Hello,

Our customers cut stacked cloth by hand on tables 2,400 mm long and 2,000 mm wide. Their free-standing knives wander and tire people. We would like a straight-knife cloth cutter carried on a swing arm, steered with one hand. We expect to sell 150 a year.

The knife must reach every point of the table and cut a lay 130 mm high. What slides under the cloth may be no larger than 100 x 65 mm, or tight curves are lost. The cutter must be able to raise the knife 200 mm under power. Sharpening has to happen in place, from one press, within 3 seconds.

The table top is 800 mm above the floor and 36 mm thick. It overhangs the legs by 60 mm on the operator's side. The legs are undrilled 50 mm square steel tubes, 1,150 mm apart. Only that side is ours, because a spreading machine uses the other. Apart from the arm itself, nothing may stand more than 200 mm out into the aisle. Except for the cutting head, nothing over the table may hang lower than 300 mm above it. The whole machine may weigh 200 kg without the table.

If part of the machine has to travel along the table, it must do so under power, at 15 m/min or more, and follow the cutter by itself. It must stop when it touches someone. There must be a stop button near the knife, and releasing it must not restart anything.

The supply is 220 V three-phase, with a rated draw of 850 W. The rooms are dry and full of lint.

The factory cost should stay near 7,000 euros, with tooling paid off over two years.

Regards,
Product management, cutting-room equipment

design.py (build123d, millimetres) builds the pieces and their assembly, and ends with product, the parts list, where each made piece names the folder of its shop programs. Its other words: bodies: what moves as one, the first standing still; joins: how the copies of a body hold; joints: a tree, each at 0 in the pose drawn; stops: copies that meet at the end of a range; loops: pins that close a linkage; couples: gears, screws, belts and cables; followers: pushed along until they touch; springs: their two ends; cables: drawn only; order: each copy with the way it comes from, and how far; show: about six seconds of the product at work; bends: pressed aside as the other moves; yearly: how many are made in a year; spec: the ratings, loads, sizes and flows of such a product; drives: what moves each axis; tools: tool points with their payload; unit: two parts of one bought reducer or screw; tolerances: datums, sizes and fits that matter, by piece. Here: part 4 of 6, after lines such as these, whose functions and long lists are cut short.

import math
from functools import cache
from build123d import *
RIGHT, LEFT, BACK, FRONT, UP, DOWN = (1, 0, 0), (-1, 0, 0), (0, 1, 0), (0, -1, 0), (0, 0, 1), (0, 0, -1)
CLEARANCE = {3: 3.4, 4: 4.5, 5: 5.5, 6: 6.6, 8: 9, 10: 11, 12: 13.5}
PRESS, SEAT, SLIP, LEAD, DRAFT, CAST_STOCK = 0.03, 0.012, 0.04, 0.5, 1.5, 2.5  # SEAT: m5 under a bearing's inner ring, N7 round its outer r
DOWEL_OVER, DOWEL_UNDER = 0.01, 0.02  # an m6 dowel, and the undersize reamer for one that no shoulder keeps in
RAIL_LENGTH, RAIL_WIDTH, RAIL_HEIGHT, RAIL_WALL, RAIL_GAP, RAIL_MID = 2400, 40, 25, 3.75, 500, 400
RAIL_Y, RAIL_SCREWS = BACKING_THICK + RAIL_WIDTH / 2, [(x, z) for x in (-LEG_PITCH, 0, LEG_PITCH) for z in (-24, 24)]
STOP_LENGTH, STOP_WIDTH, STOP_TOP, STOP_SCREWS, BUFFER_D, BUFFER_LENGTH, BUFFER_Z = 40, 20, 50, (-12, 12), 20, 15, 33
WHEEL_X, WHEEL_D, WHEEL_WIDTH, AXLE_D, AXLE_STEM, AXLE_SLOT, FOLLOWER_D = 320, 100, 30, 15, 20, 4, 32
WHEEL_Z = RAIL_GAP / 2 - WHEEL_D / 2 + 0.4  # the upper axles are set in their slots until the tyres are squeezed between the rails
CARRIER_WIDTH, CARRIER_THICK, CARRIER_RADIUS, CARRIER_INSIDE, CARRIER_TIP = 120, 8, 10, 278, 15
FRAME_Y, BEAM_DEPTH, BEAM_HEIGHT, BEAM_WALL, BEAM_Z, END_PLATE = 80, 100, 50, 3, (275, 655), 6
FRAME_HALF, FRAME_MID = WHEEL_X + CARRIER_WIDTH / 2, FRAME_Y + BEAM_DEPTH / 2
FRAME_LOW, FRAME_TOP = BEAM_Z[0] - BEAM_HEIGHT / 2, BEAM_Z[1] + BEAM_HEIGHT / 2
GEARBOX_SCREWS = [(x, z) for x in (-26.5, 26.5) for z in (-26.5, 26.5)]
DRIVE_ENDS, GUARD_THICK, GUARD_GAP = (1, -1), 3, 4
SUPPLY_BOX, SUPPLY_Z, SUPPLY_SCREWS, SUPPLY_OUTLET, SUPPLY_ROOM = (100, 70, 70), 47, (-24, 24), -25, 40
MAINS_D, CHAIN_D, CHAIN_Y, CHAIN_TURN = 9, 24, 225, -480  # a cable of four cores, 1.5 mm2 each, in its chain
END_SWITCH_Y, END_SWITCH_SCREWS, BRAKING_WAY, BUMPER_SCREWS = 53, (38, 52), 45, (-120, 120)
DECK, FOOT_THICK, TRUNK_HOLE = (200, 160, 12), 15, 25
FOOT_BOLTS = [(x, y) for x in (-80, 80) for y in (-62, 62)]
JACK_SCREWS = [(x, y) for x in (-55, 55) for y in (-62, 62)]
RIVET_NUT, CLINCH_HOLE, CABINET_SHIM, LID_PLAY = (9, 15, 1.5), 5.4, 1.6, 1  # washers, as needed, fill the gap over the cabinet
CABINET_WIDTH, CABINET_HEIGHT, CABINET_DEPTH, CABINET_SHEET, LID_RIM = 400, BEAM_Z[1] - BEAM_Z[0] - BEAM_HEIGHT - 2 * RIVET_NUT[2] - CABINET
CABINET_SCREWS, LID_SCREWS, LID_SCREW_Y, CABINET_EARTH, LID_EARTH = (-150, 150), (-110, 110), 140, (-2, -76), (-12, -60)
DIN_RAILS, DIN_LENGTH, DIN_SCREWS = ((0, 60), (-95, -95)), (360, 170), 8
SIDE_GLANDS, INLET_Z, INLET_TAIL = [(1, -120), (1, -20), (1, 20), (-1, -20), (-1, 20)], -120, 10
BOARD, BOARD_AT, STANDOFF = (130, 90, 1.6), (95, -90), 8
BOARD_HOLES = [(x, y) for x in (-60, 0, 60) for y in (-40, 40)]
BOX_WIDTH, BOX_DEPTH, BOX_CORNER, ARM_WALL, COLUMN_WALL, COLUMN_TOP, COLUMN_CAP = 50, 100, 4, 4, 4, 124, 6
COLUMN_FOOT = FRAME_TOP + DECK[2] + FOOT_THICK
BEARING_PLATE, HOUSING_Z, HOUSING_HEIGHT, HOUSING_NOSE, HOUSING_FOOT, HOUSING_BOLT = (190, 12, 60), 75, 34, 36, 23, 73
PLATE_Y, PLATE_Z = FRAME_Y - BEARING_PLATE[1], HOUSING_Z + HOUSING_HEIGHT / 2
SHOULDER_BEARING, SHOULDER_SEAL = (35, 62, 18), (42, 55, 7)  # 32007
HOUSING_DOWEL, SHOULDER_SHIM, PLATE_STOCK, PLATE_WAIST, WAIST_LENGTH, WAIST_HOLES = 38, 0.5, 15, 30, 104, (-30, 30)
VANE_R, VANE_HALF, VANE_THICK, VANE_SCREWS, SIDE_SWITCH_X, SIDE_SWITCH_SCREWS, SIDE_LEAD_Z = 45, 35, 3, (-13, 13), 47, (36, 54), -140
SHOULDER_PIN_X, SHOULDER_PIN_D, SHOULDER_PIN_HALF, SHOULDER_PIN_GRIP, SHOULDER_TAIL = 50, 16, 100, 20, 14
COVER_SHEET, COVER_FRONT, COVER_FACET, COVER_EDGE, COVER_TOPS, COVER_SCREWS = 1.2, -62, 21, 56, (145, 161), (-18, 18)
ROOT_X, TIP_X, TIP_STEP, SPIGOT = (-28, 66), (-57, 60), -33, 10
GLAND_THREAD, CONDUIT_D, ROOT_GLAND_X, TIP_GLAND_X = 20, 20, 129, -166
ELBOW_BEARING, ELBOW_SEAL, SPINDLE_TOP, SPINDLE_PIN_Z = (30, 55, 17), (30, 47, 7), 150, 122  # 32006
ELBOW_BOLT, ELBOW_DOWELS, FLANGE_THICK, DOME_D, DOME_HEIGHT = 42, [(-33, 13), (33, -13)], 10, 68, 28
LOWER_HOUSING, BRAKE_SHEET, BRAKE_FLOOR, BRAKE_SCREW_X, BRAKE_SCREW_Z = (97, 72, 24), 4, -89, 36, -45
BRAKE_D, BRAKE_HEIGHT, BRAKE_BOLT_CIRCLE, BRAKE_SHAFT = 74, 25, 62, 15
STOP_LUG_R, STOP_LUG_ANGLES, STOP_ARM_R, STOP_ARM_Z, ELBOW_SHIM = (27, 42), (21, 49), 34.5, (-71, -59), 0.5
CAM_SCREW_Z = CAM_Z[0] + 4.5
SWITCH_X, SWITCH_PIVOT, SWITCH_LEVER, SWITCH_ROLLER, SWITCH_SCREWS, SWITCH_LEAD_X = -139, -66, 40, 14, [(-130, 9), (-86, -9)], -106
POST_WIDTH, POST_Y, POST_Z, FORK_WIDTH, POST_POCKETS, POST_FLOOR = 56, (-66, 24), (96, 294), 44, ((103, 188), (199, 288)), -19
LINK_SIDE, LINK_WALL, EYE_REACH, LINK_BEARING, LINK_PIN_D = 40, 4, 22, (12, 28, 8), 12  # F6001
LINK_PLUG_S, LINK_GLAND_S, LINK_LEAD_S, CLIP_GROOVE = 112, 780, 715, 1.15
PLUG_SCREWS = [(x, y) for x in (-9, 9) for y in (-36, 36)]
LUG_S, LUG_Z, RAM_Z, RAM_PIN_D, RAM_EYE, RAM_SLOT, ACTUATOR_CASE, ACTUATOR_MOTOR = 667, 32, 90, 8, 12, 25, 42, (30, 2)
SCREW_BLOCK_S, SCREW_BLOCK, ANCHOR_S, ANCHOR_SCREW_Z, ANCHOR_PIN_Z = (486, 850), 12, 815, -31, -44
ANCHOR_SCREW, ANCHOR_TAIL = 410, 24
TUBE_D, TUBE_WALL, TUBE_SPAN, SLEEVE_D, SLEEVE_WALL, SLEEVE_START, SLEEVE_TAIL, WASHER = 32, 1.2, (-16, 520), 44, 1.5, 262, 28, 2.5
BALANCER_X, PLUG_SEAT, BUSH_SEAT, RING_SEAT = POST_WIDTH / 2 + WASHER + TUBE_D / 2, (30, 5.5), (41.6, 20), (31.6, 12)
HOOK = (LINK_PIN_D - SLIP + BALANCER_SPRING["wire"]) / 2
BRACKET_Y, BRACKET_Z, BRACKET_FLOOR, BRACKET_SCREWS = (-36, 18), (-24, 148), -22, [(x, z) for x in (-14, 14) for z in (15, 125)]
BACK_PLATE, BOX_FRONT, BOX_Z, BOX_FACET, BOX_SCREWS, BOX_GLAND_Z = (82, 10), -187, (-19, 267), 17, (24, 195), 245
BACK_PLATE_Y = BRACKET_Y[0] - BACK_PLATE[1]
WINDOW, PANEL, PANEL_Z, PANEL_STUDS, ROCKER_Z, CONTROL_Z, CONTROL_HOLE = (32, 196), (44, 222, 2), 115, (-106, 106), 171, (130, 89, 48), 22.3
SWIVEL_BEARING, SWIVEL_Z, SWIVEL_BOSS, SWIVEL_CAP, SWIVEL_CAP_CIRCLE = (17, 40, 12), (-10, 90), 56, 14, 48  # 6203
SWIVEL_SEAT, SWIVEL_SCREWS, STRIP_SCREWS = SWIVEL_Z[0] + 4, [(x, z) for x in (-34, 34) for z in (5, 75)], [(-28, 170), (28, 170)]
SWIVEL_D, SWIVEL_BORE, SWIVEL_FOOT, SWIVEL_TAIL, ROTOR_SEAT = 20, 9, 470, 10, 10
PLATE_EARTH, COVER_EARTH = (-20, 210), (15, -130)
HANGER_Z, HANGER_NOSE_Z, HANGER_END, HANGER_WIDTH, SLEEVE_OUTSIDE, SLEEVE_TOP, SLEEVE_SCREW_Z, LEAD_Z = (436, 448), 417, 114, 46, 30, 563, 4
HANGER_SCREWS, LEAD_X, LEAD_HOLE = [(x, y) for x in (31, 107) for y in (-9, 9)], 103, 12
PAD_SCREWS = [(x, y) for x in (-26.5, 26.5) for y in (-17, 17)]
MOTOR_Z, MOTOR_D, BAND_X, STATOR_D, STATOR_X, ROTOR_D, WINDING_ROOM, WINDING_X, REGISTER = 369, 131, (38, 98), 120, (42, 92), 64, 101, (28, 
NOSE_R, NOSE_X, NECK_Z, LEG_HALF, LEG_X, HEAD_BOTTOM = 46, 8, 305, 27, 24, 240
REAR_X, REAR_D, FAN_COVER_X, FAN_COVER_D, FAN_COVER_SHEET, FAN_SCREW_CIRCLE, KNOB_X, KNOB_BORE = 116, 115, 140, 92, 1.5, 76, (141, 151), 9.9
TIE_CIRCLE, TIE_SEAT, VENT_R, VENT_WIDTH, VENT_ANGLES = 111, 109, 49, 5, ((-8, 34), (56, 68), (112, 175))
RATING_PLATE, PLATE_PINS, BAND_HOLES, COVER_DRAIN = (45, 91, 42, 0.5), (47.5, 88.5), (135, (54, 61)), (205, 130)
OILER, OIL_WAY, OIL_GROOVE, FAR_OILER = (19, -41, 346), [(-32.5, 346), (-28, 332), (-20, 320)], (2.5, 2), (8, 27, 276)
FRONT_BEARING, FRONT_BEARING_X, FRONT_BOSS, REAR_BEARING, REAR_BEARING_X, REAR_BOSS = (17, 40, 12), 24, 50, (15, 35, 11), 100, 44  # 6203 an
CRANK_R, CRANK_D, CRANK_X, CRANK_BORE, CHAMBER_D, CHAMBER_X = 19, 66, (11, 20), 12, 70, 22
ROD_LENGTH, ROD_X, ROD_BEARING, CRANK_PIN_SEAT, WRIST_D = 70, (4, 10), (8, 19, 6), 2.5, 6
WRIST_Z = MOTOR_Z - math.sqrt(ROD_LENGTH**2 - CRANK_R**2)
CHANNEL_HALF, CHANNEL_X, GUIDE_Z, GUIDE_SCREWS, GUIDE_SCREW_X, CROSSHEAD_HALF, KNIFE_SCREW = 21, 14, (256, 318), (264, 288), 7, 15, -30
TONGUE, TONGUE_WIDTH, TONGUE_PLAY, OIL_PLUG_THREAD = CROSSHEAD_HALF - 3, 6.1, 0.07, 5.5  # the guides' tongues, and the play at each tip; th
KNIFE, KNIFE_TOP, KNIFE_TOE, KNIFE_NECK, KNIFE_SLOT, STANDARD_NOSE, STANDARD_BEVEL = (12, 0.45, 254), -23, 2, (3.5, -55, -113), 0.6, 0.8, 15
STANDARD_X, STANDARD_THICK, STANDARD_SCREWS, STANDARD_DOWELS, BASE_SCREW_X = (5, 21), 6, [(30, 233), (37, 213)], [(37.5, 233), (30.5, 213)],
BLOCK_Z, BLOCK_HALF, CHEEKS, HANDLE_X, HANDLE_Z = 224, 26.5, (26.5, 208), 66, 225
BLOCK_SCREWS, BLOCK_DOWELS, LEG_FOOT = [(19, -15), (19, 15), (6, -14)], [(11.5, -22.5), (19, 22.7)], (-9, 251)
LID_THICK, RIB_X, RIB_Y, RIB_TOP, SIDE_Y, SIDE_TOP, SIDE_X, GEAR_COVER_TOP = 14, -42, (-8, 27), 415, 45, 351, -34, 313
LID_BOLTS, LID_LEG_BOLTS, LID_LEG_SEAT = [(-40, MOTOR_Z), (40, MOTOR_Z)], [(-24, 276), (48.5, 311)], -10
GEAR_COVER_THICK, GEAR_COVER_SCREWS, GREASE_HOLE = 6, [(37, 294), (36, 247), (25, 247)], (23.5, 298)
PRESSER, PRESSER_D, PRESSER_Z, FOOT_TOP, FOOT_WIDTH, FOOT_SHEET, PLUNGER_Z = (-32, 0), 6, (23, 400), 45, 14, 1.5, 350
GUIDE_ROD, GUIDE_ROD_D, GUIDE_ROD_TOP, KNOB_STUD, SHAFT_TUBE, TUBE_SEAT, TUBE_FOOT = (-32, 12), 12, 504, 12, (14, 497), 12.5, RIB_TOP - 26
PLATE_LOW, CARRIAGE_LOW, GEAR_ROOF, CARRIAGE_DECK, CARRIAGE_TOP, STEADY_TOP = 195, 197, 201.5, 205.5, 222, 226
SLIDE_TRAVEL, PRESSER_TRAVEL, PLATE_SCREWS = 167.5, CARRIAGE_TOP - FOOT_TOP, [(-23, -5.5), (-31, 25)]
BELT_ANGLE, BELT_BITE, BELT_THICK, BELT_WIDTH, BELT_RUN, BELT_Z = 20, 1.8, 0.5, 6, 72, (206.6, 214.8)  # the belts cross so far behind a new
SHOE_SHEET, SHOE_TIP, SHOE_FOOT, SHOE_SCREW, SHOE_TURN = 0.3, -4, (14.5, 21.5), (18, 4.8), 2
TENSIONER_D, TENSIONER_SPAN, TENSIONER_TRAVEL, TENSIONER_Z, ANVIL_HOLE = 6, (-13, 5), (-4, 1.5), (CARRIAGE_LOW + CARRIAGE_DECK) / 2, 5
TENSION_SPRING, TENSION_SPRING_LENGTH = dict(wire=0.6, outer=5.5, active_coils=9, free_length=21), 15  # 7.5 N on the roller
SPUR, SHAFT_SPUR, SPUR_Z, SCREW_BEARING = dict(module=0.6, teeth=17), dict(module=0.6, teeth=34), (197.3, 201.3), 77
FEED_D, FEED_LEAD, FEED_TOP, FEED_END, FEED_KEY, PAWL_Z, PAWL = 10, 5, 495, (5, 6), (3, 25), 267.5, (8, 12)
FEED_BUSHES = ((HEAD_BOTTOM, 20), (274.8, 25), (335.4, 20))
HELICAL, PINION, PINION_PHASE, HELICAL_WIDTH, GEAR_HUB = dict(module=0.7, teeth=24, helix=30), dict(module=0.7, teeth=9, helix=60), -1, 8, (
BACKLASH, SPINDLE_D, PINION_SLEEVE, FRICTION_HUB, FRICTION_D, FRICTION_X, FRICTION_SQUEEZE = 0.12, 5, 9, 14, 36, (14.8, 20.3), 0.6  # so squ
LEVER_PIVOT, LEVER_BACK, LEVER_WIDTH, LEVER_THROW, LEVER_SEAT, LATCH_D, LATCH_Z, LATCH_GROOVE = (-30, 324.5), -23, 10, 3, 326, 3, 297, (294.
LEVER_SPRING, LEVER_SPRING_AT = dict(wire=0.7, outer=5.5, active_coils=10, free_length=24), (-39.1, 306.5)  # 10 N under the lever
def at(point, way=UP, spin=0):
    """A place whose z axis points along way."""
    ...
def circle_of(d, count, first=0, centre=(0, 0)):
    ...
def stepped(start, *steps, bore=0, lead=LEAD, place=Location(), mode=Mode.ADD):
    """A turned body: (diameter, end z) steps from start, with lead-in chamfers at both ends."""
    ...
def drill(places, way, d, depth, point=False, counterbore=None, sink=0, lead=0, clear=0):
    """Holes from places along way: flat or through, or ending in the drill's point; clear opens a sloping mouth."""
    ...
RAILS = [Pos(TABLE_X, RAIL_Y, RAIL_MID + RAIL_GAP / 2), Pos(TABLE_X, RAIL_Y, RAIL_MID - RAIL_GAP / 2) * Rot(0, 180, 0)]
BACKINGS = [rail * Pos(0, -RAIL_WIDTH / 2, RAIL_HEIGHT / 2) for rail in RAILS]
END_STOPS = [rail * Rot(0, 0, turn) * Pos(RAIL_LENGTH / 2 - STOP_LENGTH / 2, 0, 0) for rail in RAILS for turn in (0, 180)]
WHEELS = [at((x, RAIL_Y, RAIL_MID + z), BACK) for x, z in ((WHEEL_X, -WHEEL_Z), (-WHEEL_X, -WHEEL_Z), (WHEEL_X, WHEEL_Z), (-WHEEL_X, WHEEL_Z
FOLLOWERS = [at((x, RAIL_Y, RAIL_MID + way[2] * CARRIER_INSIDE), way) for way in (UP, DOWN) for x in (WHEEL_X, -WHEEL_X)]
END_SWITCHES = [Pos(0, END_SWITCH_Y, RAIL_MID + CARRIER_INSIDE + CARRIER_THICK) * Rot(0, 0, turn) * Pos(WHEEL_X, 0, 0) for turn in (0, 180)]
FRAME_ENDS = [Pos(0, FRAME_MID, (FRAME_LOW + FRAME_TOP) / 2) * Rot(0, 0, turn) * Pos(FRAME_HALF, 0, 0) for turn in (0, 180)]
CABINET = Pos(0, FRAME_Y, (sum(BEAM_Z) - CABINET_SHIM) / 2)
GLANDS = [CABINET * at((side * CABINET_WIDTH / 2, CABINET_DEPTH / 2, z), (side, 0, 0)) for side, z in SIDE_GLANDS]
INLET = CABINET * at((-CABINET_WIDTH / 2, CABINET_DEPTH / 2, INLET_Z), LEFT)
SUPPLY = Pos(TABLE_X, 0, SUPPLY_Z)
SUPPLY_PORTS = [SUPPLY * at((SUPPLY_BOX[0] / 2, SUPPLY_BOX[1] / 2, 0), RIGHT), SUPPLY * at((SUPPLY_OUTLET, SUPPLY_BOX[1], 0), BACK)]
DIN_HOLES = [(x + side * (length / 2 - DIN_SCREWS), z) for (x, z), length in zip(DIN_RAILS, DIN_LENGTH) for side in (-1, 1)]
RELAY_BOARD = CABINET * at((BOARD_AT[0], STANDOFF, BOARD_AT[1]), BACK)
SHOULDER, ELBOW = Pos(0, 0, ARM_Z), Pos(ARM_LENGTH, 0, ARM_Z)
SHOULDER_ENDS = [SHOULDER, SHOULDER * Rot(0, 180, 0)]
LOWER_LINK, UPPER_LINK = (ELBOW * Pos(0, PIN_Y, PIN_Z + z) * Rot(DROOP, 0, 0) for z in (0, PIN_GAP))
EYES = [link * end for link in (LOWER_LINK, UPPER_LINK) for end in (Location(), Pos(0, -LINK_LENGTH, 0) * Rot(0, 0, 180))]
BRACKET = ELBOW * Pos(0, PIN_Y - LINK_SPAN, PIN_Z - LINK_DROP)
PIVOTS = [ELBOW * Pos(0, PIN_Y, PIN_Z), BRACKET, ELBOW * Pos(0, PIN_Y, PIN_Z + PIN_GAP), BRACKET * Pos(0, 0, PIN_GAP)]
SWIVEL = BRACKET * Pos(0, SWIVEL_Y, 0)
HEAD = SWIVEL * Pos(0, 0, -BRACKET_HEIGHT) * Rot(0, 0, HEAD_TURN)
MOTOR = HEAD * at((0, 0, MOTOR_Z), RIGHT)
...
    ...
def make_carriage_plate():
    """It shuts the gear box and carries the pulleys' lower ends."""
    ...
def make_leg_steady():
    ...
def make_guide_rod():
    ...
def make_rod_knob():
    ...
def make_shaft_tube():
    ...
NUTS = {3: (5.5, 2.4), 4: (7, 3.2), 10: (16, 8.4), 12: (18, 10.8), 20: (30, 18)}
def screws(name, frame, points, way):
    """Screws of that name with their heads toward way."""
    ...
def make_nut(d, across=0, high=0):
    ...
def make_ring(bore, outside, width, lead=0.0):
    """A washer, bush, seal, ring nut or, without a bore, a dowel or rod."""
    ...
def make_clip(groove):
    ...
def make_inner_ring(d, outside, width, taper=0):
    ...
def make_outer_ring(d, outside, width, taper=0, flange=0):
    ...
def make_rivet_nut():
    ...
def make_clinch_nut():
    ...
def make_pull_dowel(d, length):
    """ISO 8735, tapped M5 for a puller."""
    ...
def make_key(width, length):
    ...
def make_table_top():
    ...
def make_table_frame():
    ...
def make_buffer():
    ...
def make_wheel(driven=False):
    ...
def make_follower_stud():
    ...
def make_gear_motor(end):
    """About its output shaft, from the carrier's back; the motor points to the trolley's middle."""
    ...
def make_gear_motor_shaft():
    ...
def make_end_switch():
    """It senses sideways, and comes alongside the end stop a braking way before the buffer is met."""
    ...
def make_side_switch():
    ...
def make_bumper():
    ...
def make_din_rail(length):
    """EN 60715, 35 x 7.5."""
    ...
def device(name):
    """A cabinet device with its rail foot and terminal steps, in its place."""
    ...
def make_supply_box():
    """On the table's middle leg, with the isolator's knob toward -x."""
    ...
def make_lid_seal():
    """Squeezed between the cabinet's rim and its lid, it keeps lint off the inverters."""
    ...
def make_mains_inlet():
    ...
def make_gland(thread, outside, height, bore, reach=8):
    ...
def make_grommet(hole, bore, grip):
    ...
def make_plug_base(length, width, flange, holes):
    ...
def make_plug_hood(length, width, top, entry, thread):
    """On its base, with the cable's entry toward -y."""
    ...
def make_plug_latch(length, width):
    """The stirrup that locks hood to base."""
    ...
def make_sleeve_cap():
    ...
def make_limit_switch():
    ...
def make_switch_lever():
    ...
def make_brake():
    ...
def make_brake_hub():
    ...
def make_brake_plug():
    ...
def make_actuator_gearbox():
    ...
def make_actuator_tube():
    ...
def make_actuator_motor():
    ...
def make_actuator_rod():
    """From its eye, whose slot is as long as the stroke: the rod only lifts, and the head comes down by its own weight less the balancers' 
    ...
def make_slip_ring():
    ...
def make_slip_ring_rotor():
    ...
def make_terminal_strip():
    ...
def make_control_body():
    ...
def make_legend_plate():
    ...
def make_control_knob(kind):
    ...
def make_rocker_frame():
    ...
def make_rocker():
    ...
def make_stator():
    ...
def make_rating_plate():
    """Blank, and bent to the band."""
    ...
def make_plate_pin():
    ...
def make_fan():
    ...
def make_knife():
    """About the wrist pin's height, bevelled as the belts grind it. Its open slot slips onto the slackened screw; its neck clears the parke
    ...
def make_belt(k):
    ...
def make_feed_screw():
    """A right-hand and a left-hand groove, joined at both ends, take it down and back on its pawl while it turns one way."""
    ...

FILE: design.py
def make_feed_pawl():
    with BuildPart() as pawl:
        stepped(FEED_D / 2, (PAWL[0] - SLIP, FEED_D / 2 + PAWL[1]))
    return pawl.part


def make_presser_plunger():
    """Its sprung pin holds the presser's leg by friction, and yields when the carriage pushes the foot down."""
    with BuildPart() as plunger:
        stepped(0, (1.8, 1), (4, 11))
    return plunger.part


def make_oil_plug():
    with BuildPart() as plug:
        stepped(-OIL_PLUG_THREAD, (8, 0), (14, 6), lead=0.8)
        drill([(0, 0, 6)], DOWN, 7, 4)
    return plug.part


def make_threaded_rod(d, length):
    with BuildPart() as rod:
        stepped(-length, (d, 0))
    return rod.part


def make_anchor_screw():
    return make_threaded_rod(10, ANCHOR_SCREW)


def make_handle_stud():
    return make_threaded_rod(8, 30)


# ---------------------------------------------------------------- assembly

if __name__ == "__main__":
    top, half, shoulder_face = BOX_DEPTH / 2, POST_WIDTH / 2, HOUSING_Z + HOUSING_HEIGHT
    column = Pos(0, FRAME_MID, COLUMN_FOOT)
    rivet_nuts = [Pos(x, FRAME_MID, z) * at((0, 0, way[2] * BEAM_HEIGHT / 2), way) for z, way in zip(BEAM_Z, (UP, DOWN)) for x in CABINET_SCREWS]
    clinch_nuts = [*[CABINET * at((x, 0, z), FRONT) for x, z in DIN_HOLES],
                   *[CABINET * at((side * (CABINET_WIDTH / 2 - CABINET_SHEET), LID_SCREW_Y, z), (-side, 0, 0)) for side in (-1, 1) for z in LID_SCREWS]]
    shoulder_seats = [end * at((0, 0, HOUSING_Z + HOUSING_HEIGHT), DOWN) for end in SHOULDER_ENDS]
    elbow_seats = [ELBOW * at((0, 0, top), UP), ELBOW * at((0, 0, TIP_STEP), DOWN)]
    link_seats = [pivot * at((side * (LINK_SIDE / 2 + 1.5), 0, 0), (-side, 0, 0)) for pivot in PIVOTS for side in (-1, 1)]
    swivel_seats = [SWIVEL * Pos(0, 0, z) for z in (SWIVEL_SEAT, SWIVEL_Z[1] - SWIVEL_BEARING[2])]

    lower_end = [frame * Pos(0, 0, BALANCER_LENGTH) for frame in BALANCERS]
    controls = [PANEL_FACE * Pos(0, z, 0) for z in CONTROL_Z]
    head_plug = HEAD_PLUG * Rot(0, 0, -90)
    crank_pin = MOTOR * Pos(-CRANK_R, 0, 0)
    wrist = HEAD * Pos(0, 0, WRIST_Z)
    rod_axis, lever = HEAD * Pos(*GUIDE_ROD, 0), HEAD * LEVER_OFF
    mesh = math.degrees(math.atan2(PULLEYS[0][1] - PULLEYS[1][1], PULLEYS[0][0] - PULLEYS[1][0]))
    (rail, backing_bar, end_stop, buffer, end_plate, carrier, axle, wheel, stud, end_switch, bumper, shoulder_housing, shoulder_spacer, eye, screw_block, link_pin,
     tube, sleeve, sleeve_bush, guide_ring, sleeve_cap, tube_plug, spring, control_body, legend, guide, roller, roller_pin, pulley_gear, tensioner, tension_spring, oil_plug,
     wheel_guard, motor_shaft, side_switch, elbow_ring) = (make() for make in (
        make_rail, make_backing_bar, make_end_stop, make_buffer, make_end_plate, make_wheel_carrier, make_wheel_axle, make_wheel, make_follower_stud, make_end_switch, make_bumper,
        make_shoulder_housing, make_shoulder_spacer, make_link_eye, make_screw_block, make_link_pin, make_balancer_tube, make_balancer_sleeve, make_sleeve_bush,
        make_guide_ring, make_sleeve_cap, make_tube_plug, make_balancer_spring, make_control_body, make_legend_plate, make_crosshead_guide, make_belt_roller, make_roller_pin,
        make_pulley_gear, make_tensioner, make_tension_spring, make_oil_plug, make_wheel_guard, make_gear_motor_shaft, make_side_switch, make_elbow_ring))
    assembly = Compound(children=[
        Location() * make_table_top(),  # Table top-1
        Location() * make_table_frame(),  # Table frame-1
        *[place * rail for place in RAILS],  # Rail
        *[place * backing_bar for place in BACKINGS],  # Backing bar
        *[s for place in BACKINGS for s in screws("Rail screw", place, [(x, 0, z) for x, z in RAIL_SCREWS], BACK)],  # Rail screw
        *[place * end_stop for place in END_STOPS],  # End stop
        *[s for place in END_STOPS for s in screws("Stop screw", place, [(x, 0, 0) for x in STOP_SCREWS], DOWN)],  # Stop screw
        *[place * at((-STOP_LENGTH / 2, 0, BUFFER_Z), LEFT) * buffer for place in END_STOPS],  # Buffer
        Pos(0, FRAME_MID, BEAM_Z[0]) * make_bottom_beam(),  # Bottom beam-1
        Pos(0, FRAME_MID, BEAM_Z[1]) * make_top_beam(),  # Top beam-1
        *[place * end_plate for place in FRAME_ENDS],  # End plate
        *[Pos(x, 0, RAIL_MID) * carrier for x in (WHEEL_X, -WHEEL_X)],  # Wheel carrier
        *[Pos(x + side * (CARRIER_WIDTH - 3 * GUARD_THICK) / 2, 0, RAIL_MID) * wheel_guard for x in (WHEEL_X, -WHEEL_X) for side in (-1, 1)],  # Wheel guard
        Pos(0, FRAME_MID, FRAME_TOP) * make_deck(),  # Deck-1
        *[place * axle for place in WHEELS[2:]],  # Wheel axle
        *[place * Pos(0, 0, FRAME_Y - RAIL_Y) * make_nut(AXLE_STEM) for place in WHEELS[2:]],  # Axle nut
        *[place * Pos(0, 0, -WHEEL_WIDTH / 2 - 1) * make_ring(AXLE_D, 24, WHEEL_WIDTH + 2, LEAD) for place in WHEELS[2:]],  # Wheel hub
        *[place * wheel for place in WHEELS[2:]],  # Wheel
        *[place * Pos(0, 0, -WHEEL_WIDTH / 2 - 2.32) * make_clip(12) for place in WHEELS[2:]],  # Axle clip
        *[place * Pos(0, 0, -WHEEL_WIDTH / 2 - 1.32) * make_clip(12) for place in WHEELS[:2]],  # Axle clip
        *[place * stud for place in FOLLOWERS],  # Follower stud
        *[place * Pos(0, 0, -15.05) * make_ring(16.06, FOLLOWER_D, 14, LEAD) for place in FOLLOWERS],  # Follower ring
        *[place * Pos(0, 0, CARRIER_THICK) * make_nut(12) for place in FOLLOWERS],  # Follower nut
        Pos(WHEEL_X, FRAME_Y, RAIL_MID - WHEEL_Z) * make_gear_motor(1),  # Gear motor-1
        Pos(-WHEEL_X, FRAME_Y, RAIL_MID - WHEEL_Z) * make_gear_motor(-1),  # Left gear motor-1
        WHEELS[0] * motor_shaft,  # Gear motor shaft-1
        WHEELS[1] * motor_shaft,  # Left gear motor shaft-1
        *[place * Pos(AXLE_D / 2 - 3, 0, -12.5) * make_key(5, 25) for place in WHEELS[:2]],  # Wheel key
        *[place * make_wheel(driven=True) for place in WHEELS[:2]],  # Drive wheel
        *[s for end in DRIVE_ENDS for s in screws("Gearbox screw", Pos(end * WHEEL_X, FRAME_Y - CARRIER_THICK, RAIL_MID - WHEEL_Z), [(x, 0, z) for x, z in GEARBOX_SCREWS], FRONT)],  # Gearbox screw
        *[place * end_switch for place in END_SWITCHES],  # End switch
        *[s for place in END_SWITCHES for s in screws("End switch screw", place, [(x, 0, 18) for x in END_SWITCH_SCREWS], UP)],  # End switch screw
        *[place * bumper for place in FRAME_ENDS],  # Bumper
        *[s for place in FRAME_ENDS for s in screws("Bumper screw", place, [(0, 0, z) for z in BUMPER_SCREWS], LEFT)],  # Bumper screw
        *[place * make_rivet_nut() for place in rivet_nuts],  # Rivet nut
        CABINET * make_cabinet(),  # Cabinet-1
        *[CABINET * Pos(x, BEAM_DEPTH / 2, CABINET_HEIGHT / 2) * make_ring(6.4, 12, CABINET_SHIM) for x in CABINET_SCREWS],  # Cabinet washer
        *[place * make_clinch_nut() for place in clinch_nuts],  # Clinch nut
        *[s for side in (-1, 1) for s in screws("Cabinet screw", CABINET, [(x, BEAM_DEPTH / 2, side * (CABINET_HEIGHT / 2 - CABINET_SHEET)) for x in CABINET_SCREWS], (0, 0, -side))],  # Cabinet screw
        CABINET * Pos(0, BEAM_DEPTH / 2, CABINET_HEIGHT / 2 - CABINET_SHEET) * make_grommet(TRUNK_HOLE, 19, CABINET_SHEET + CABINET_SHIM + RIVET_NUT[2] + BEAM_WALL),  # Trunk grommet-1
        *[place * make_gland(16, 21, 25, 9) for place in GLANDS],  # Cabinet gland
        *[place * Pos(0, 0, -CABINET_SHEET - 5) * make_nut(16, 20, 5) for place in GLANDS],  # Gland nut
        SUPPLY * make_supply_box(),  # Supply box-1
        *screws("Supply screw", SUPPLY, [(0, 5, z) for z in SUPPLY_SCREWS], BACK),  # Supply screw
        SUPPLY_PORTS[0] * make_mains_inlet(),  # Mains inlet-1
        *[place * make_gland(25, 34, 27, MAINS_D + 1, INLET_TAIL) for place in (SUPPLY_PORTS[1], INLET)],  # Chain gland
        INLET * Pos(0, 0, -CABINET_SHEET - 6) * make_nut(25, 30, 6),  # Inlet nut-1
        CABINET * Pos(DIN_RAILS[0][0], CABINET_SHEET, DIN_RAILS[0][1]) * make_din_rail(DIN_LENGTH[0]),  # Long DIN rail-1
        CABINET * Pos(DIN_RAILS[1][0], CABINET_SHEET, DIN_RAILS[1][1]) * make_din_rail(DIN_LENGTH[1]),  # Short DIN rail-1
        *screws("Sheet screw", CABINET, [(x, CABINET_SHEET + 1, z) for x, z in DIN_HOLES], BACK),  # Sheet screw
        device("Knife inverter"),  # Knife inverter-1
        device("Travel inverter"),  # Travel inverter-1
        device("Power supply"),  # Power supply-1
        device("Safety relay"),  # Safety relay-1
        device("Contactor"),  # Contactor-1
        device("Breaker"),  # Breaker-1
        device("Terminal row"),  # Terminal row-1
        *[RELAY_BOARD * Pos(*p, -STANDOFF) * make_ring(3, 4.2, STANDOFF) for p in BOARD_HOLES],  # Standoff
        RELAY_BOARD * make_relay_board(),  # Relay board-1
        *screws("Board screw", RELAY_BOARD, [(*p, BOARD[2]) for p in BOARD_HOLES], UP),  # Board screw
        CABINET * make_cabinet_lid(),  # Cabinet lid-1
        CABINET * make_lid_seal(),  # Lid seal-1
        *[s for side in (-1, 1) for s in screws("Sheet screw", CABINET, [(side * ((CABINET_WIDTH + LID_PLAY) / 2 + COVER_SHEET), LID_SCREW_Y, z) for z in LID_SCREWS], (side, 0, 0))],  # Sheet screw
        column * Pos(0, 0, -FOOT_THICK) * make_column_foot(),  # Column foot-1
        column * make_column(),  # Column-1
        PLUGS[0] * make_column_cap(),  # Column cap-1
        *[column * Pos(*p, 0) * make_ring(13, 24, WASHER) for p in FOOT_BOLTS],  # Foot washer
        *screws("Foot bolt", column, [(*p, WASHER) for p in FOOT_BOLTS], UP),  # Foot bolt
        *screws("Jacking screw", column, [(*p, 20 - FOOT_THICK) for p in JACK_SCREWS], UP),  # Jacking screw
        SHOULDER * Pos(0, PLATE_Y, 0) * make_bearing_plate(),  # Bearing plate-1
        *[end * Pos(0, 0, HOUSING_Z) * shoulder_housing for end in SHOULDER_ENDS],  # Shoulder housing
        *[s for end in SHOULDER_ENDS for s in screws("Housing bolt", end, [(x, PLATE_Y - HOUSING_FOOT, PLATE_Z) for x in (-HOUSING_BOLT, HOUSING_BOLT)], FRONT)],  # Housing bolt
        *[end * at((x, PLATE_Y - 10, PLATE_Z), BACK) * make_ring(0, 8, 20, 0.8) for end in SHOULDER_ENDS for x in (-HOUSING_DOWEL, HOUSING_DOWEL)],  # Housing dowel
        *[SHOULDER_ENDS[1] * Pos(x, 0, shoulder_face) * side_switch for x in (-SIDE_SWITCH_X, SIDE_SWITCH_X)],  # Side switch
        *screws("Side switch screw", SHOULDER_ENDS[1], [(x, y, shoulder_face + 12) for x in (-SIDE_SWITCH_X, SIDE_SWITCH_X) for y in SIDE_SWITCH_SCREWS], UP),  # Side switch screw
        SHOULDER * at((0, FRAME_Y, SIDE_LEAD_Z), BACK) * make_grommet(12, 6, COLUMN_WALL),  # Column grommet-1
        *[SHOULDER * at((x, SHOULDER_PIN_D / 2 + BUFFER_LENGTH, z), FRONT) * buffer for z in (PLATE_Z, -PLATE_Z) for x in (SHOULDER_PIN_X, -SHOULDER_PIN_X)],  # Buffer
        *[end * Pos(0, 0, HOUSING_Z) * make_ring(*SHOULDER_SEAL, 0.3) for end in SHOULDER_ENDS],  # Shoulder seal
        *[seat * make_outer_ring(*SHOULDER_BEARING, taper=3) for seat in shoulder_seats],  # Shoulder cup
        *[seat * make_inner_ring(*SHOULDER_BEARING, taper=3) for seat in shoulder_seats],  # Shoulder cone
        *[end * shoulder_spacer for end in SHOULDER_ENDS],  # Shoulder spacer
        SHOULDER * make_shoulder_shaft(),  # Shoulder shaft-1
        *[end * Pos(0, 0, shoulder_face - SHOULDER_BEARING[2] - SHOULDER_SHIM) * make_ring(SHOULDER_BEARING[0], 45, SHOULDER_SHIM) for end in SHOULDER_ENDS],  # Shoulder shim
        SHOULDER * Pos(0, 0, -shoulder_face - 6) * make_shoulder_vane(),  # Shoulder vane-1
        *screws("Vane screw", SHOULDER, [(0, y, -shoulder_face - 6 - VANE_THICK) for y in VANE_SCREWS], DOWN),  # Vane screw
        SHOULDER * Pos(0, 0, HOUSING_Z + HOUSING_HEIGHT) * make_ring(SHOULDER_BEARING[0], 53, 12, LEAD),  # Shoulder nut-1
        SHOULDER_ENDS[0] * make_upper_cover(),  # Upper cover-1
        SHOULDER_ENDS[1] * make_lower_cover(),  # Lower cover-1
        *[s for end in SHOULDER_ENDS for side in (-1, 1) for s in screws("Cover screw", end, [(side * (BEARING_PLATE[0] / 2 + COVER_SHEET), (PLATE_Y + FRAME_Y) / 2, PLATE_Z + z) for z in COVER_SCREWS], (side, 0, 0))],  # Cover screw
        *[place * make_plug_base(63, 29, (29, 81), tuple(PLUG_SCREWS)) for place in PLUGS],  # Plug base
        *[place * make_plug_hood(63, 29, 75, (-40, 59), GLAND_THREAD) for place in PLUGS],  # Plug hood
        *[place * make_plug_latch(63, 29) for place in PLUGS],  # Plug latch
        *[s for place in PLUGS for s in screws("Plug screw", place, [(*p, 3.5) for p in PLUG_SCREWS], UP)],  # Plug screw
        *[place * make_gland(GLAND_THREAD, 28, 27, 14) for place in CONDUIT_GLANDS],  # Conduit gland
        SHOULDER * make_root_block(),  # Root block-1
        SHOULDER * Pos(SHOULDER_PIN_X, 0, 0) * make_shoulder_pin(),  # Shoulder pin-1
        SHOULDER * make_inner_arm(),  # Inner arm-1
        ELBOW * make_elbow_block(),  # Elbow block-1
        *[ELBOW * Pos(*p, z) * make_ring(0, 5, 12, LEAD) for z in (top - 7, TIP_STEP - 5) for p in ELBOW_DOWELS],  # Elbow dowel
        ELBOW * make_elbow_spindle(),  # Elbow spindle-1
        *[seat * make_inner_ring(*ELBOW_BEARING, taper=2) for seat in elbow_seats],  # Elbow cone
        *[seat * make_outer_ring(*ELBOW_BEARING, taper=2) for seat in elbow_seats],  # Elbow cup
        *[seat * elbow_ring for seat in elbow_seats],  # Elbow ring
        *[seat * Pos(0, 0, z - ELBOW_SEAL[2]) * make_ring(*ELBOW_SEAL, 0.3) for seat, z in zip(elbow_seats, (DOME_HEIGHT, LOWER_HOUSING[2] + 0.2))],  # Elbow seal
        ELBOW * Pos(0, 0, top + ELBOW_BEARING[2]) * make_ring(45, ELBOW_BEARING[1] - 0.1, ELBOW_SHIM),  # Elbow shim-1
        ELBOW * Pos(0, 0, top) * make_elbow_dome(),  # Elbow dome-1
        *screws("Dome bolt", ELBOW, [(x, 0, top + FLANGE_THICK - 1) for x in (-ELBOW_BOLT, ELBOW_BOLT)], UP),  # Dome bolt
        ELBOW * Pos(0, 0, TIP_STEP) * make_lower_housing(),  # Lower housing-1
        *screws("Lower housing bolt", ELBOW, [(x, 0, TIP_STEP - LOWER_HOUSING[2]) for x in (-ELBOW_BOLT, ELBOW_BOLT)], DOWN),  # Lower housing bolt
        ELBOW * make_stop_arm(),  # Stop arm-1
        ELBOW * at((-20, 0, sum(STOP_ARM_Z) / 2), RIGHT) * make_ring(0, 6 + DOWEL_OVER, 40, 0.6),  # Stop arm pin-1
        ELBOW * make_brake_bracket(),  # Brake bracket-1
        *[s for side in (-1, 1) for s in screws("Bracket screw", ELBOW, [(x, side * (LOWER_HOUSING[1] / 2 + BRAKE_SHEET), BRAKE_SCREW_Z) for x in (-BRAKE_SCREW_X, BRAKE_SCREW_X)], (0, side, 0))],  # Bracket screw
        ELBOW * make_brake(),  # Brake-1
        ELBOW * make_brake_hub(),  # Brake hub-1
        *screws("Hub screw", ELBOW, [(BRAKE_SHAFT / 2 + 8.5, 0, BRAKE_FLOOR - BRAKE_HEIGHT - 4)], RIGHT),  # Hub screw
        *screws("Brake screw", ELBOW, [(*p, BRAKE_FLOOR - BRAKE_HEIGHT) for p in circle_of(BRAKE_BOLT_CIRCLE, 4, 45)], DOWN),  # Brake screw
        ELBOW * at((TIP_GLAND_X, 0, -top), DOWN) * make_brake_plug(),  # Brake plug-1
        ELBOW * make_limit_switch(),  # Limit switch-1
        ELBOW * Pos(SWITCH_PIVOT, 0, 0) * Rot(0, 0, SWITCH_ANGLE) * make_switch_lever(),  # Switch lever-1
        *screws("Switch screw", ELBOW, [(*p, top + 25) for p in SWITCH_SCREWS], UP),  # Switch screw
        CAM * make_elbow_cam(),  # Elbow cam-1
        *screws("Cam screw", CAM, [(ELBOW_BEARING[0] / 2 + 13, 0, CAM_SCREW_Z)], RIGHT),  # Cam screw
        ELBOW * make_post(),  # Post-1
        ELBOW * at((half, 0, SPINDLE_PIN_Z), LEFT) * make_pull_dowel(8, 50),  # Post pin-1
        LOWER_LINK * make_lower_link(),  # Lower link-1
        UPPER_LINK * make_upper_link(),  # Upper link-1
        *[place * eye for place in EYES],  # Link eye
        *[seat * make_outer_ring(*LINK_BEARING, flange=1.5) for seat in link_seats],  # Link outer ring
        *[seat * make_inner_ring(*LINK_BEARING) for seat in link_seats],  # Link inner ring
        *[seat * Pos(0, 0, -0.5) * make_ring(LINK_PIN_D, 18, 0.5) for seat in link_seats],  # Link shim
        *[at(PIVOTS[k].position, RIGHT) * link_pin for k in (0, 1, 3)],  # Link pin
        at(PIVOTS[2].position, RIGHT) * make_top_pin(),  # Top pin-1
        at(ANCHOR.position, RIGHT) * make_anchor_pin(),  # Anchor pin-1
        *[at(PIVOTS[k].position, RIGHT, 90) * Pos(0, 0, half + 0.02) * make_clip(9) for k in (0, 1, 3)],  # Pin clip
        *[at(place.position, way, 90 * way[0]) * Pos(0, 0, BALANCER_X + d / 2 + 0.02) * make_clip(9) for place, d in ((PIVOTS[2], TUBE_D), (ANCHOR, SLEEVE_D)) for way in (LEFT, RIGHT)],  # Pin clip
        *[at(place.position, way) * Pos(0, 0, BALANCER_X - d / 2 - WASHER) * make_ring(13, 24, WASHER) for place, d in ((PIVOTS[2], TUBE_D), (ANCHOR, SLEEVE_D)) for way in (LEFT, RIGHT)],  # Pin washer
        LUG * make_actuator_lug(),  # Actuator lug-1
        *[LOWER_LINK * Pos(0, -s, 0) * screw_block for s in SCREW_BLOCK_S],  # Screw block
        ANCHOR * make_spring_anchor(),  # Spring anchor-1
        LOWER_LINK * at((0, -SCREW_BLOCK_S[1] - ANCHOR_TAIL, ANCHOR_SCREW_Z), BACK) * Pos(0, 0, ANCHOR_SCREW) * make_anchor_screw(),  # Anchor screw-1
        *[LOWER_LINK * at((0, -s, ANCHOR_SCREW_Z), way) * Pos(0, 0, SCREW_BLOCK / 2) * make_nut(10) for s, way in zip(SCREW_BLOCK_S, (BACK, FRONT))],  # Anchor nut
        LOWER_LINK * at((0, -SCREW_BLOCK_S[1], ANCHOR_SCREW_Z), FRONT) * Pos(0, 0, SCREW_BLOCK / 2 + NUTS[10][1]) * make_nut(10, 16, 5),  # Jam nut-1
        UPPER_LINK * Pos(0, -LINK_LEAD_S, -LINK_SIDE / 2) * make_grommet(12, 6, LINK_WALL),  # Link grommet-1
        *[frame * tube for frame in BALANCERS],  # Balancer tube
        *[frame * Pos(0, 0, TUBE_SPAN[0]) * tube_plug for frame in BALANCERS],  # Tube plug
        *[frame * Pos(0, 0, TUBE_SPAN[1]) * guide_ring for frame in BALANCERS],  # Guide ring
        *[frame * sleeve for frame in lower_end],  # Balancer sleeve
        *[frame * Pos(0, 0, SLEEVE_MOUTH) * sleeve_bush for frame in lower_end],  # Sleeve bush
        *[frame * Pos(0, 0, SLEEVE_TAIL) * sleeve_cap for frame in lower_end],  # Sleeve cap
        *[frame * Pos(0, 0, -HOOK) * Rot(0, 0, 90) * spring for frame in BALANCERS],  # Balancer spring
        ACTUATOR * make_actuator_gearbox(),  # Actuator gearbox-1
        ACTUATOR * make_actuator_tube(),  # Actuator tube-1
        ACTUATOR * make_actuator_motor(),  # Actuator motor-1
        ACTUATOR * Pos(0, 0, ACTUATOR_LENGTH) * make_actuator_rod(),  # Actuator rod-1
        LUG * at((-14, 0, 0), RIGHT) * make_ring(0, RAM_PIN_D, 28, 0.8),  # Lug pin-1
        RAM_PIN * at((half, 0, 0), LEFT) * make_pull_dowel(RAM_PIN_D, 45),  # Ram pin-1
        BRACKET * make_end_bracket(),  # End bracket-1
        BRACKET * make_back_plate(),  # Back plate-1
        *screws("Plate screw", BRACKET, [(x, BACK_PLATE_Y, z) for x, z in BRACKET_SCREWS], FRONT),  # Plate screw
        SWIVEL * make_swivel_housing(),  # Swivel housing-1
        *screws("Swivel screw", BRACKET, [(x, BACK_PLATE_Y - 10, z) for x, z in SWIVEL_SCREWS], FRONT),  # Swivel screw
        *[seat * make_outer_ring(*SWIVEL_BEARING) for seat in swivel_seats],  # Swivel outer ring
        *[seat * make_inner_ring(*SWIVEL_BEARING) for seat in swivel_seats],  # Swivel inner ring
        SWIVEL * make_outer_spacer(),  # Outer spacer-1
        SWIVEL * make_inner_spacer(),  # Inner spacer-1
        HEAD * make_swivel_shaft(),  # Swivel shaft-1
        SWIVEL * Pos(0, 0, SWIVEL_Z[1]) * make_ring(SWIVEL_BEARING[0], 28, 8.7, LEAD),  # Swivel nut-1
        SWIVEL * Pos(0, 0, SWIVEL_Z[1]) * make_swivel_cap(),  # Swivel cap-1
        SWIVEL * Pos(0, 0, SWIVEL_Z[1] + SWIVEL_CAP) * make_slip_ring(),  # Slip ring-1
        SWIVEL * Pos(0, 0, SWIVEL_Z[1] + SWIVEL_CAP) * make_slip_ring_rotor(),  # Slip ring rotor-1
        *screws("Slip ring screw", SWIVEL, [(*p, SWIVEL_Z[1] + SWIVEL_CAP + 3) for p in circle_of(SWIVEL_CAP_CIRCLE, 3, 90)], UP),  # Slip ring screw
        BRACKET * at((0, BACK_PLATE_Y, STRIP_SCREWS[0][1]), FRONT) * make_terminal_strip(),  # Terminal strip-1
        *screws("Strip screw", BRACKET, [(x, BACK_PLATE_Y - 8, z) for x, z in STRIP_SCREWS], FRONT),  # Strip screw
        BRACKET * make_control_cover(),  # Control cover-1
        *[s for side in (-1, 1) for s in screws("Cover screw", BRACKET, [(side * (BACK_PLATE[0] / 2 + COVER_SHEET), BACK_PLATE_Y + BACK_PLATE[1] / 2, z) for z in BOX_SCREWS], (side, 0, 0))],  # Cover screw
        PANEL_FACE * make_control_panel(),  # Control panel-1
        *[BRACKET * at((0, BOX_FRONT, PANEL_Z + z), BACK) * make_ring(0, 3, 8) for z in PANEL_STUDS],  # Panel stud
        *[PANEL_FACE * at((0, PANEL_Z + z, -PANEL[2]), DOWN) * make_nut(3) for z in PANEL_STUDS],  # Panel nut
        PANEL_FACE * Pos(0, ROCKER_Z, 0) * make_rocker_frame(),  # Rocker frame-1
        PANEL_FACE * Pos(0, ROCKER_Z, 0) * make_rocker(),  # Rocker-1
        *[place * legend for place in controls],  # Legend plate
        controls[0] * control_body,  # Selector-1
        controls[0] * make_control_knob("selector"),  # Selector knob-1
        controls[1] * control_body,  # Joystick-1
        controls[1] * make_control_knob("joystick"),  # Joystick lever-1
        controls[2] * control_body,  # Stop switch-1
        controls[2] * make_control_knob("button"),  # Stop button-1
        *[place * Pos(0, 0, -PANEL[2] - 5) * make_ring(22, 29, 5, LEAD) for place in controls],  # Control nut

        *[place * make_ring(0, 4, 10) for place in EARTH_STUDS],  # Earth stud
        *[place * Pos(0, 0, t + 0.8) * make_nut(4) for place, t in zip(EARTH_STUDS, (CABINET_SHEET, COVER_SHEET, COVER_SHEET))],  # Earth nut
        *screws("Earth screw", SHOULDER, [(ROOT_GLAND_X, 0, ARM_WALL + 0.8 - top)], UP),  # Earth screw
        *screws("Earth screw", BRACKET, [(PLATE_EARTH[0], BACK_PLATE_Y - 0.8, PLATE_EARTH[1])], FRONT),  # Earth screw
        *[place * Pos(0, 0, t) * make_ring(4.3, 8, 0.8) for place, t in zip(EARTH_STUDS, (CABINET_SHEET, COVER_SHEET, COVER_SHEET))],  # Earth tag
        *[place * make_ring(4.3, 8, 0.8) for place in (SHOULDER * Pos(ROOT_GLAND_X, 0, ARM_WALL - top), BRACKET * at((PLATE_EARTH[0], BACK_PLATE_Y, PLATE_EARTH[1]), FRONT))],  # Earth tag
        HEAD * make_hanger(),  # Hanger-1
        HEAD * make_hanger_sleeve(),  # Hanger sleeve-1
        HEAD * at((SWIVEL_D / 2 + 0.1, 0, LEAD_Z), RIGHT) * make_ring(9.5, LEAD_HOLE + 0.4, 6, 0.3),  # Lead bush-1
        *[s for side in (-1, 1) for s in screws("Sleeve screw", HEAD, [(0, side * SLEEVE_OUTSIDE / 2, SLEEVE_SCREW_Z)], (0, side, 0))],  # Sleeve screw
        *screws("Hanger screw", HEAD, [(*p, HANGER_Z[1] - 5.5) for p in HANGER_SCREWS], UP),  # Hanger screw
        HEAD_PLUG * make_plug_pad(),  # Plug pad-1
        head_plug * make_plug_base(44, 36, (44, 60), tuple((y, x) for x, y in PAD_SCREWS)),  # Motor plug base-1
        head_plug * make_plug_hood(44, 36, 63, (-26, 51), 12),  # Motor plug hood-1
        head_plug * make_plug_latch(44, 36),  # Motor plug latch-1
        head_plug * at((0, -26, 51), FRONT) * make_gland(12, 16, 10, 6),  # Motor gland-1
        *screws("Pad screw", HEAD_PLUG, [(*p, 3.5) for p in PAD_SCREWS], UP),  # Pad screw
        HEAD * make_head_frame(),  # Head frame-1
        *[HEAD * at(p, way) * oil_plug for p, way in ((OILER, FRONT), (FAR_OILER, BACK))],  # Oil plug
        MOTOR * make_stator_band(),  # Stator band-1
        MOTOR * make_rating_plate(),  # Rating plate-1
        *[MOTOR * at((-MOTOR_D / 2 - RATING_PLATE[3], 0, x), LEFT) * make_plate_pin() for x in PLATE_PINS],  # Plate pin
        MOTOR * make_stator(),  # Stator-1
        HEAD * make_rear_housing(),  # Rear housing-1
        *screws("Tie bolt", MOTOR, [(*p, TIE_SEAT) for p in TIE_BOLTS], UP),  # Tie bolt
        MOTOR * Pos(0, 0, FRONT_BEARING_X) * make_outer_ring(*FRONT_BEARING),  # Front outer ring-1
        MOTOR * Pos(0, 0, FRONT_BEARING_X) * make_inner_ring(*FRONT_BEARING),  # Front inner ring-1
        MOTOR * Pos(0, 0, REAR_BEARING_X) * make_outer_ring(*REAR_BEARING),  # Rear outer ring-1
        MOTOR * Pos(0, 0, REAR_BEARING_X) * make_inner_ring(*REAR_BEARING),  # Rear inner ring-1
        MOTOR * Pos(0, 0, REAR_BEARING_X + REAR_BEARING[2]) * make_ring(30.5, REAR_BEARING[1], 1),  # Bearing washer-1
        MOTOR * make_motor_shaft(),  # Motor shaft-1
        MOTOR * Pos(0, 0, STATOR_X[0]) * make_ring(20, ROTOR_D, STATOR_X[1] - STATOR_X[0], LEAD),  # Rotor-1
        MOTOR * make_fan(),  # Fan-1
        *[MOTOR * Pos(*p, REAR_X) * make_ring(CLEARANCE[4], 7, FAN_COVER_X - FAN_COVER_SHEET - REAR_X) for p in circle_of(FAN_SCREW_CIRCLE, 3, 90)],  # Fan cover spacer
        MOTOR * make_fan_cover(),  # Fan cover-1
        *screws("Fan cover screw", MOTOR, [(*p, FAN_COVER_X) for p in circle_of(FAN_SCREW_CIRCLE, 3, 90)], UP),  # Fan cover screw
        MOTOR * make_turning_knob(),  # Turning knob-1
        MOTOR * Pos(CRANK_BORE / 2 - 2.5, 0, CRANK_X[0] + 1) * make_key(4, 10),  # Crank key-1
        MOTOR * make_crank(),  # Crank-1
        crank_pin * make_crank_pin(),  # Crank pin-1
        *screws("Crank screw", crank_pin, [(0, 0, ROD_X[0] - 1.5)], DOWN),  # Crank screw
        crank_pin * Pos(0, 0, ROD_X[1]) * make_ring(ROD_BEARING[0] + 0.1, 11, CRANK_X[0] - ROD_X[1]),  # Crank shim-1
        crank_pin * Pos(0, 0, ROD_X[0]) * make_inner_ring(*ROD_BEARING),  # Rod inner ring-1
        crank_pin * Pos(0, 0, ROD_X[0]) * make_outer_ring(*ROD_BEARING),  # Rod outer ring-1
        crank_pin * Rot(0, 0, math.degrees(math.asin(CRANK_R / ROD_LENGTH))) * make_connecting_rod(),  # Connecting rod-1
        wrist * at((ROD_X[0], 0, 0), RIGHT) * make_ring(WRIST_D + 0.03, WRIST_D + 2, ROD_X[1] - ROD_X[0], 0.2),  # Wrist bush-1
        wrist * at((1, 0, 0), RIGHT) * make_ring(0, WRIST_D, 12, 0.6),  # Wrist pin-1
        wrist * make_crosshead(),  # Crosshead-1
        wrist * make_knife(),  # Knife-1
        wrist * at((GUIDE_SCREW_X, KNIFE[1] / 2, KNIFE_SCREW), BACK) * make_ring(4.3, 9, 0.5),  # Knife washer-1
        *screws("Knife screw", wrist, [(GUIDE_SCREW_X, KNIFE[1] / 2 + 0.5, KNIFE_SCREW)], BACK),  # Knife screw
        *[HEAD * Pos(GUIDE_SCREW_X, 0, sum(GUIDE_Z) / 2) * Rot(0, 0, turn) * guide for turn in (0, 180)],  # Crosshead guide
        *[s for side in (1, -1) for s in screws("Guide screw", HEAD, [(GUIDE_SCREW_X, side * (LEG_HALF - 3), z) for z in GUIDE_SCREWS], (0, side, 0))],  # Guide screw
        HEAD * make_handle_bracket(),  # Handle bracket-1
        *screws("Block screw", HEAD, [(*p, BLOCK_Z + 5.5) for p in BLOCK_SCREWS], DOWN),  # Block screw
        *[HEAD * Pos(*p, HEAD_BOTTOM - 15) * make_ring(0, 4, 20, 0.4) for p in BLOCK_DOWELS],  # Block dowel
        HEAD * make_standard(),  # Standard-1
        *screws("Standard screw", HEAD, [(x, 7.7, z) for x, z in STANDARD_SCREWS], BACK),  # Standard screw
        *[HEAD * at((x, -8, z), BACK) * make_ring(0, 4, 16, 0.4) for x, z in STANDARD_DOWELS],  # Standard dowel
        HEAD * make_base_plate(),  # Base plate-1
        *screws("Base screw", HEAD, [(BASE_SCREW_X, 0, 0)], DOWN),  # Base screw
        HEAD * at((HANDLE_X + 20, 0, HANDLE_Z), RIGHT) * make_handle_stud(),  # Handle stud-1
        HEAD * at((HANDLE_X, 0, HANDLE_Z), RIGHT) * make_handle(),  # Handle-1
        HEAD * make_sharpener_housing(),  # Sharpener housing-1
        *screws("Lid screw", HEAD, [(-8, y, z) for y, z in LID_BOLTS], LEFT),  # Lid screw
        *screws("Short lid screw", HEAD, [(LID_LEG_SEAT, y, z) for y, z in LID_LEG_BOLTS], LEFT),  # Short lid screw
        HEAD * make_gear_cover(),  # Gear cover-1
        *screws("Gear cover screw", HEAD, [(RIB_X - GEAR_COVER_THICK + 3, y, z) for y, z in GEAR_COVER_SCREWS], LEFT),  # Gear cover screw
        HEAD * Pos(*PRESSER, 0) * make_presser_leg(),  # Presser leg-1
        HEAD * make_presser_foot(),  # Presser foot-1
        HEAD * at((PRESSER[0] - PRESSER_D / 2, PRESSER[1], PLUNGER_Z), LEFT) * make_presser_plunger(),  # Presser plunger-1
        lever * make_sharpener_lever(),  # Sharpener lever-1
        HEAD * at((LEVER_PIVOT[0], SIDE_Y - 2, LEVER_PIVOT[1]), FRONT) * make_ring(0, 4, 20, 0.4),  # Lever pin-1
        lever * at((LATCH_X, SPINDLE_Y + LEVER_WIDTH / 2, LATCH_Z), FRONT) * make_ring(0, LATCH_D, 30, 0.3),  # Latch pin-1
        HEAD * Pos(LEVER_SPRING_AT[0], SPINDLE_Y, LEVER_SPRING_AT[1]) * make_lever_spring(),  # Lever spring-1
        SPINDLE * make_lever_spindle(),  # Lever spindle-1
        SPINDLE * Pos(0, 0, FEED_AT[0]) * Rot(0, 0, PINION_PHASE) * make_helical_pinion(),  # Helical pinion-1
        SPINDLE * Pos(0, 0, FRICTION_X[0]) * make_ring(PINION_SLEEVE - PRESS, FRICTION_HUB, FRICTION_X[1] - FRICTION_X[0], 0.3),  # Friction hub-1
        SPINDLE * Pos(0, 0, FRICTION_X[0]) * make_ring(FRICTION_HUB, FRICTION_D, FRICTION_X[1] - FRICTION_X[0], LEAD),  # Friction wheel-1
        FEED_AXIS * Pos(0, 0, HELICAL_Z) * make_helical_gear(),  # Helical gear-1
        FEED_AXIS * Pos(FEED_D / 2 + 1.4 - FEED_KEY[0], 0, GEAR_HUB[1]) * make_key(*FEED_KEY),  # Feed key-1
        *[FEED_AXIS * Pos(0, 0, z) * make_ring(FEED_D, FEED_D + 2, length, 0.3) for z, length in FEED_BUSHES[::2]],  # Screw bush
        FEED_AXIS * Pos(0, 0, FEED_BUSHES[1][0]) * make_ring(FEED_D, FEED_D + 2, FEED_BUSHES[1][1], 0.3),  # Gear bush-1
        FEED_AXIS * make_shaft_tube(),  # Shaft tube-1
        FEED_AXIS * make_feed_screw(),  # Feed screw-1
        FEED_AXIS * at((0, 0, PAWL_Z), BACK) * make_feed_pawl(),  # Feed pawl-1
        *screws("Pawl screw", FEED_AXIS, [(0, FEED_D / 2 + PAWL[1] + 10.05, PAWL_Z)], BACK),  # Pawl screw
        FEED_AXIS * Rot(0, 0, SCREW_BEARING + 180 + ((SCREW_BEARING - mesh) * SPUR["teeth"] + 180) / SHAFT_SPUR["teeth"]) * make_shaft_gear(),  # Shaft gear-1
        HEAD * Pos(*PULLEYS[0], 0) * make_far_pulley(),  # Far pulley-1
        HEAD * Pos(*PULLEYS[1], 0) * make_near_pulley(),  # Near pulley-1
        *[HEAD * Pos(*p, 0) * Rot(0, 0, mesh) * pulley_gear for p in PULLEYS],  # Pulley gear
        *[place * tensioner for place in TENSIONERS],  # Tensioner
        *[place * Pos(0, 0, TENSIONER_SPAN[0] - TENSION_SPRING_LENGTH) * tension_spring for place in TENSIONERS],  # Tension spring
        *[HEAD * Pos(*p, 0) * turn * roller for p, turn in zip(ROLLERS, (Location(), Pos(0, 0, sum(BELT_Z) + BELT_WIDTH) * Rot(180, 0, 0)))],  # Belt roller
        *[HEAD * Pos(*p, 0) * roller_pin for p in ROLLERS],  # Roller pin
        HEAD * SHOES[0] * make_far_shoe(),  # Far shoe-1
        HEAD * SHOES[1] * make_near_shoe(),  # Near shoe-1
        *screws("Shoe screw", HEAD, [(*p, CARRIAGE_DECK + SHOE_SHEET) for p in SHOE_SCREWS], UP),  # Shoe screw
        HEAD * make_belt(0),  # Far belt-1
        HEAD * make_belt(1),  # Near belt-1
        HEAD * make_carriage(),  # Carriage-1
        HEAD * make_carriage_plate(),  # Carriage plate-1
        *screws("Carriage screw", HEAD, [(*p, PLATE_LOW) for p in PLATE_SCREWS], DOWN),  # Carriage screw
        HEAD * make_leg_steady(),  # Leg steady-1
        rod_axis * make_guide_rod(),  # Guide rod-1
        rod_axis * Pos(0, 0, GUIDE_ROD_TOP) * make_rod_knob(),  # Rod knob-1
        *screws("Rod screw", HEAD, [(*GUIDE_ROD, PLATE_LOW)], DOWN),  # Rod screw
        rod_axis * Pos(0, 0, HEAD_BOTTOM) * make_ring(GUIDE_ROD_D, GUIDE_ROD_D + 2, 50, 0.3),  # Long rod bush-1
        rod_axis * Pos(0, 0, RIB_TOP - 20) * make_ring(GUIDE_ROD_D, GUIDE_ROD_D + 2, 20, 0.3),  # Short rod bush-1
    ])
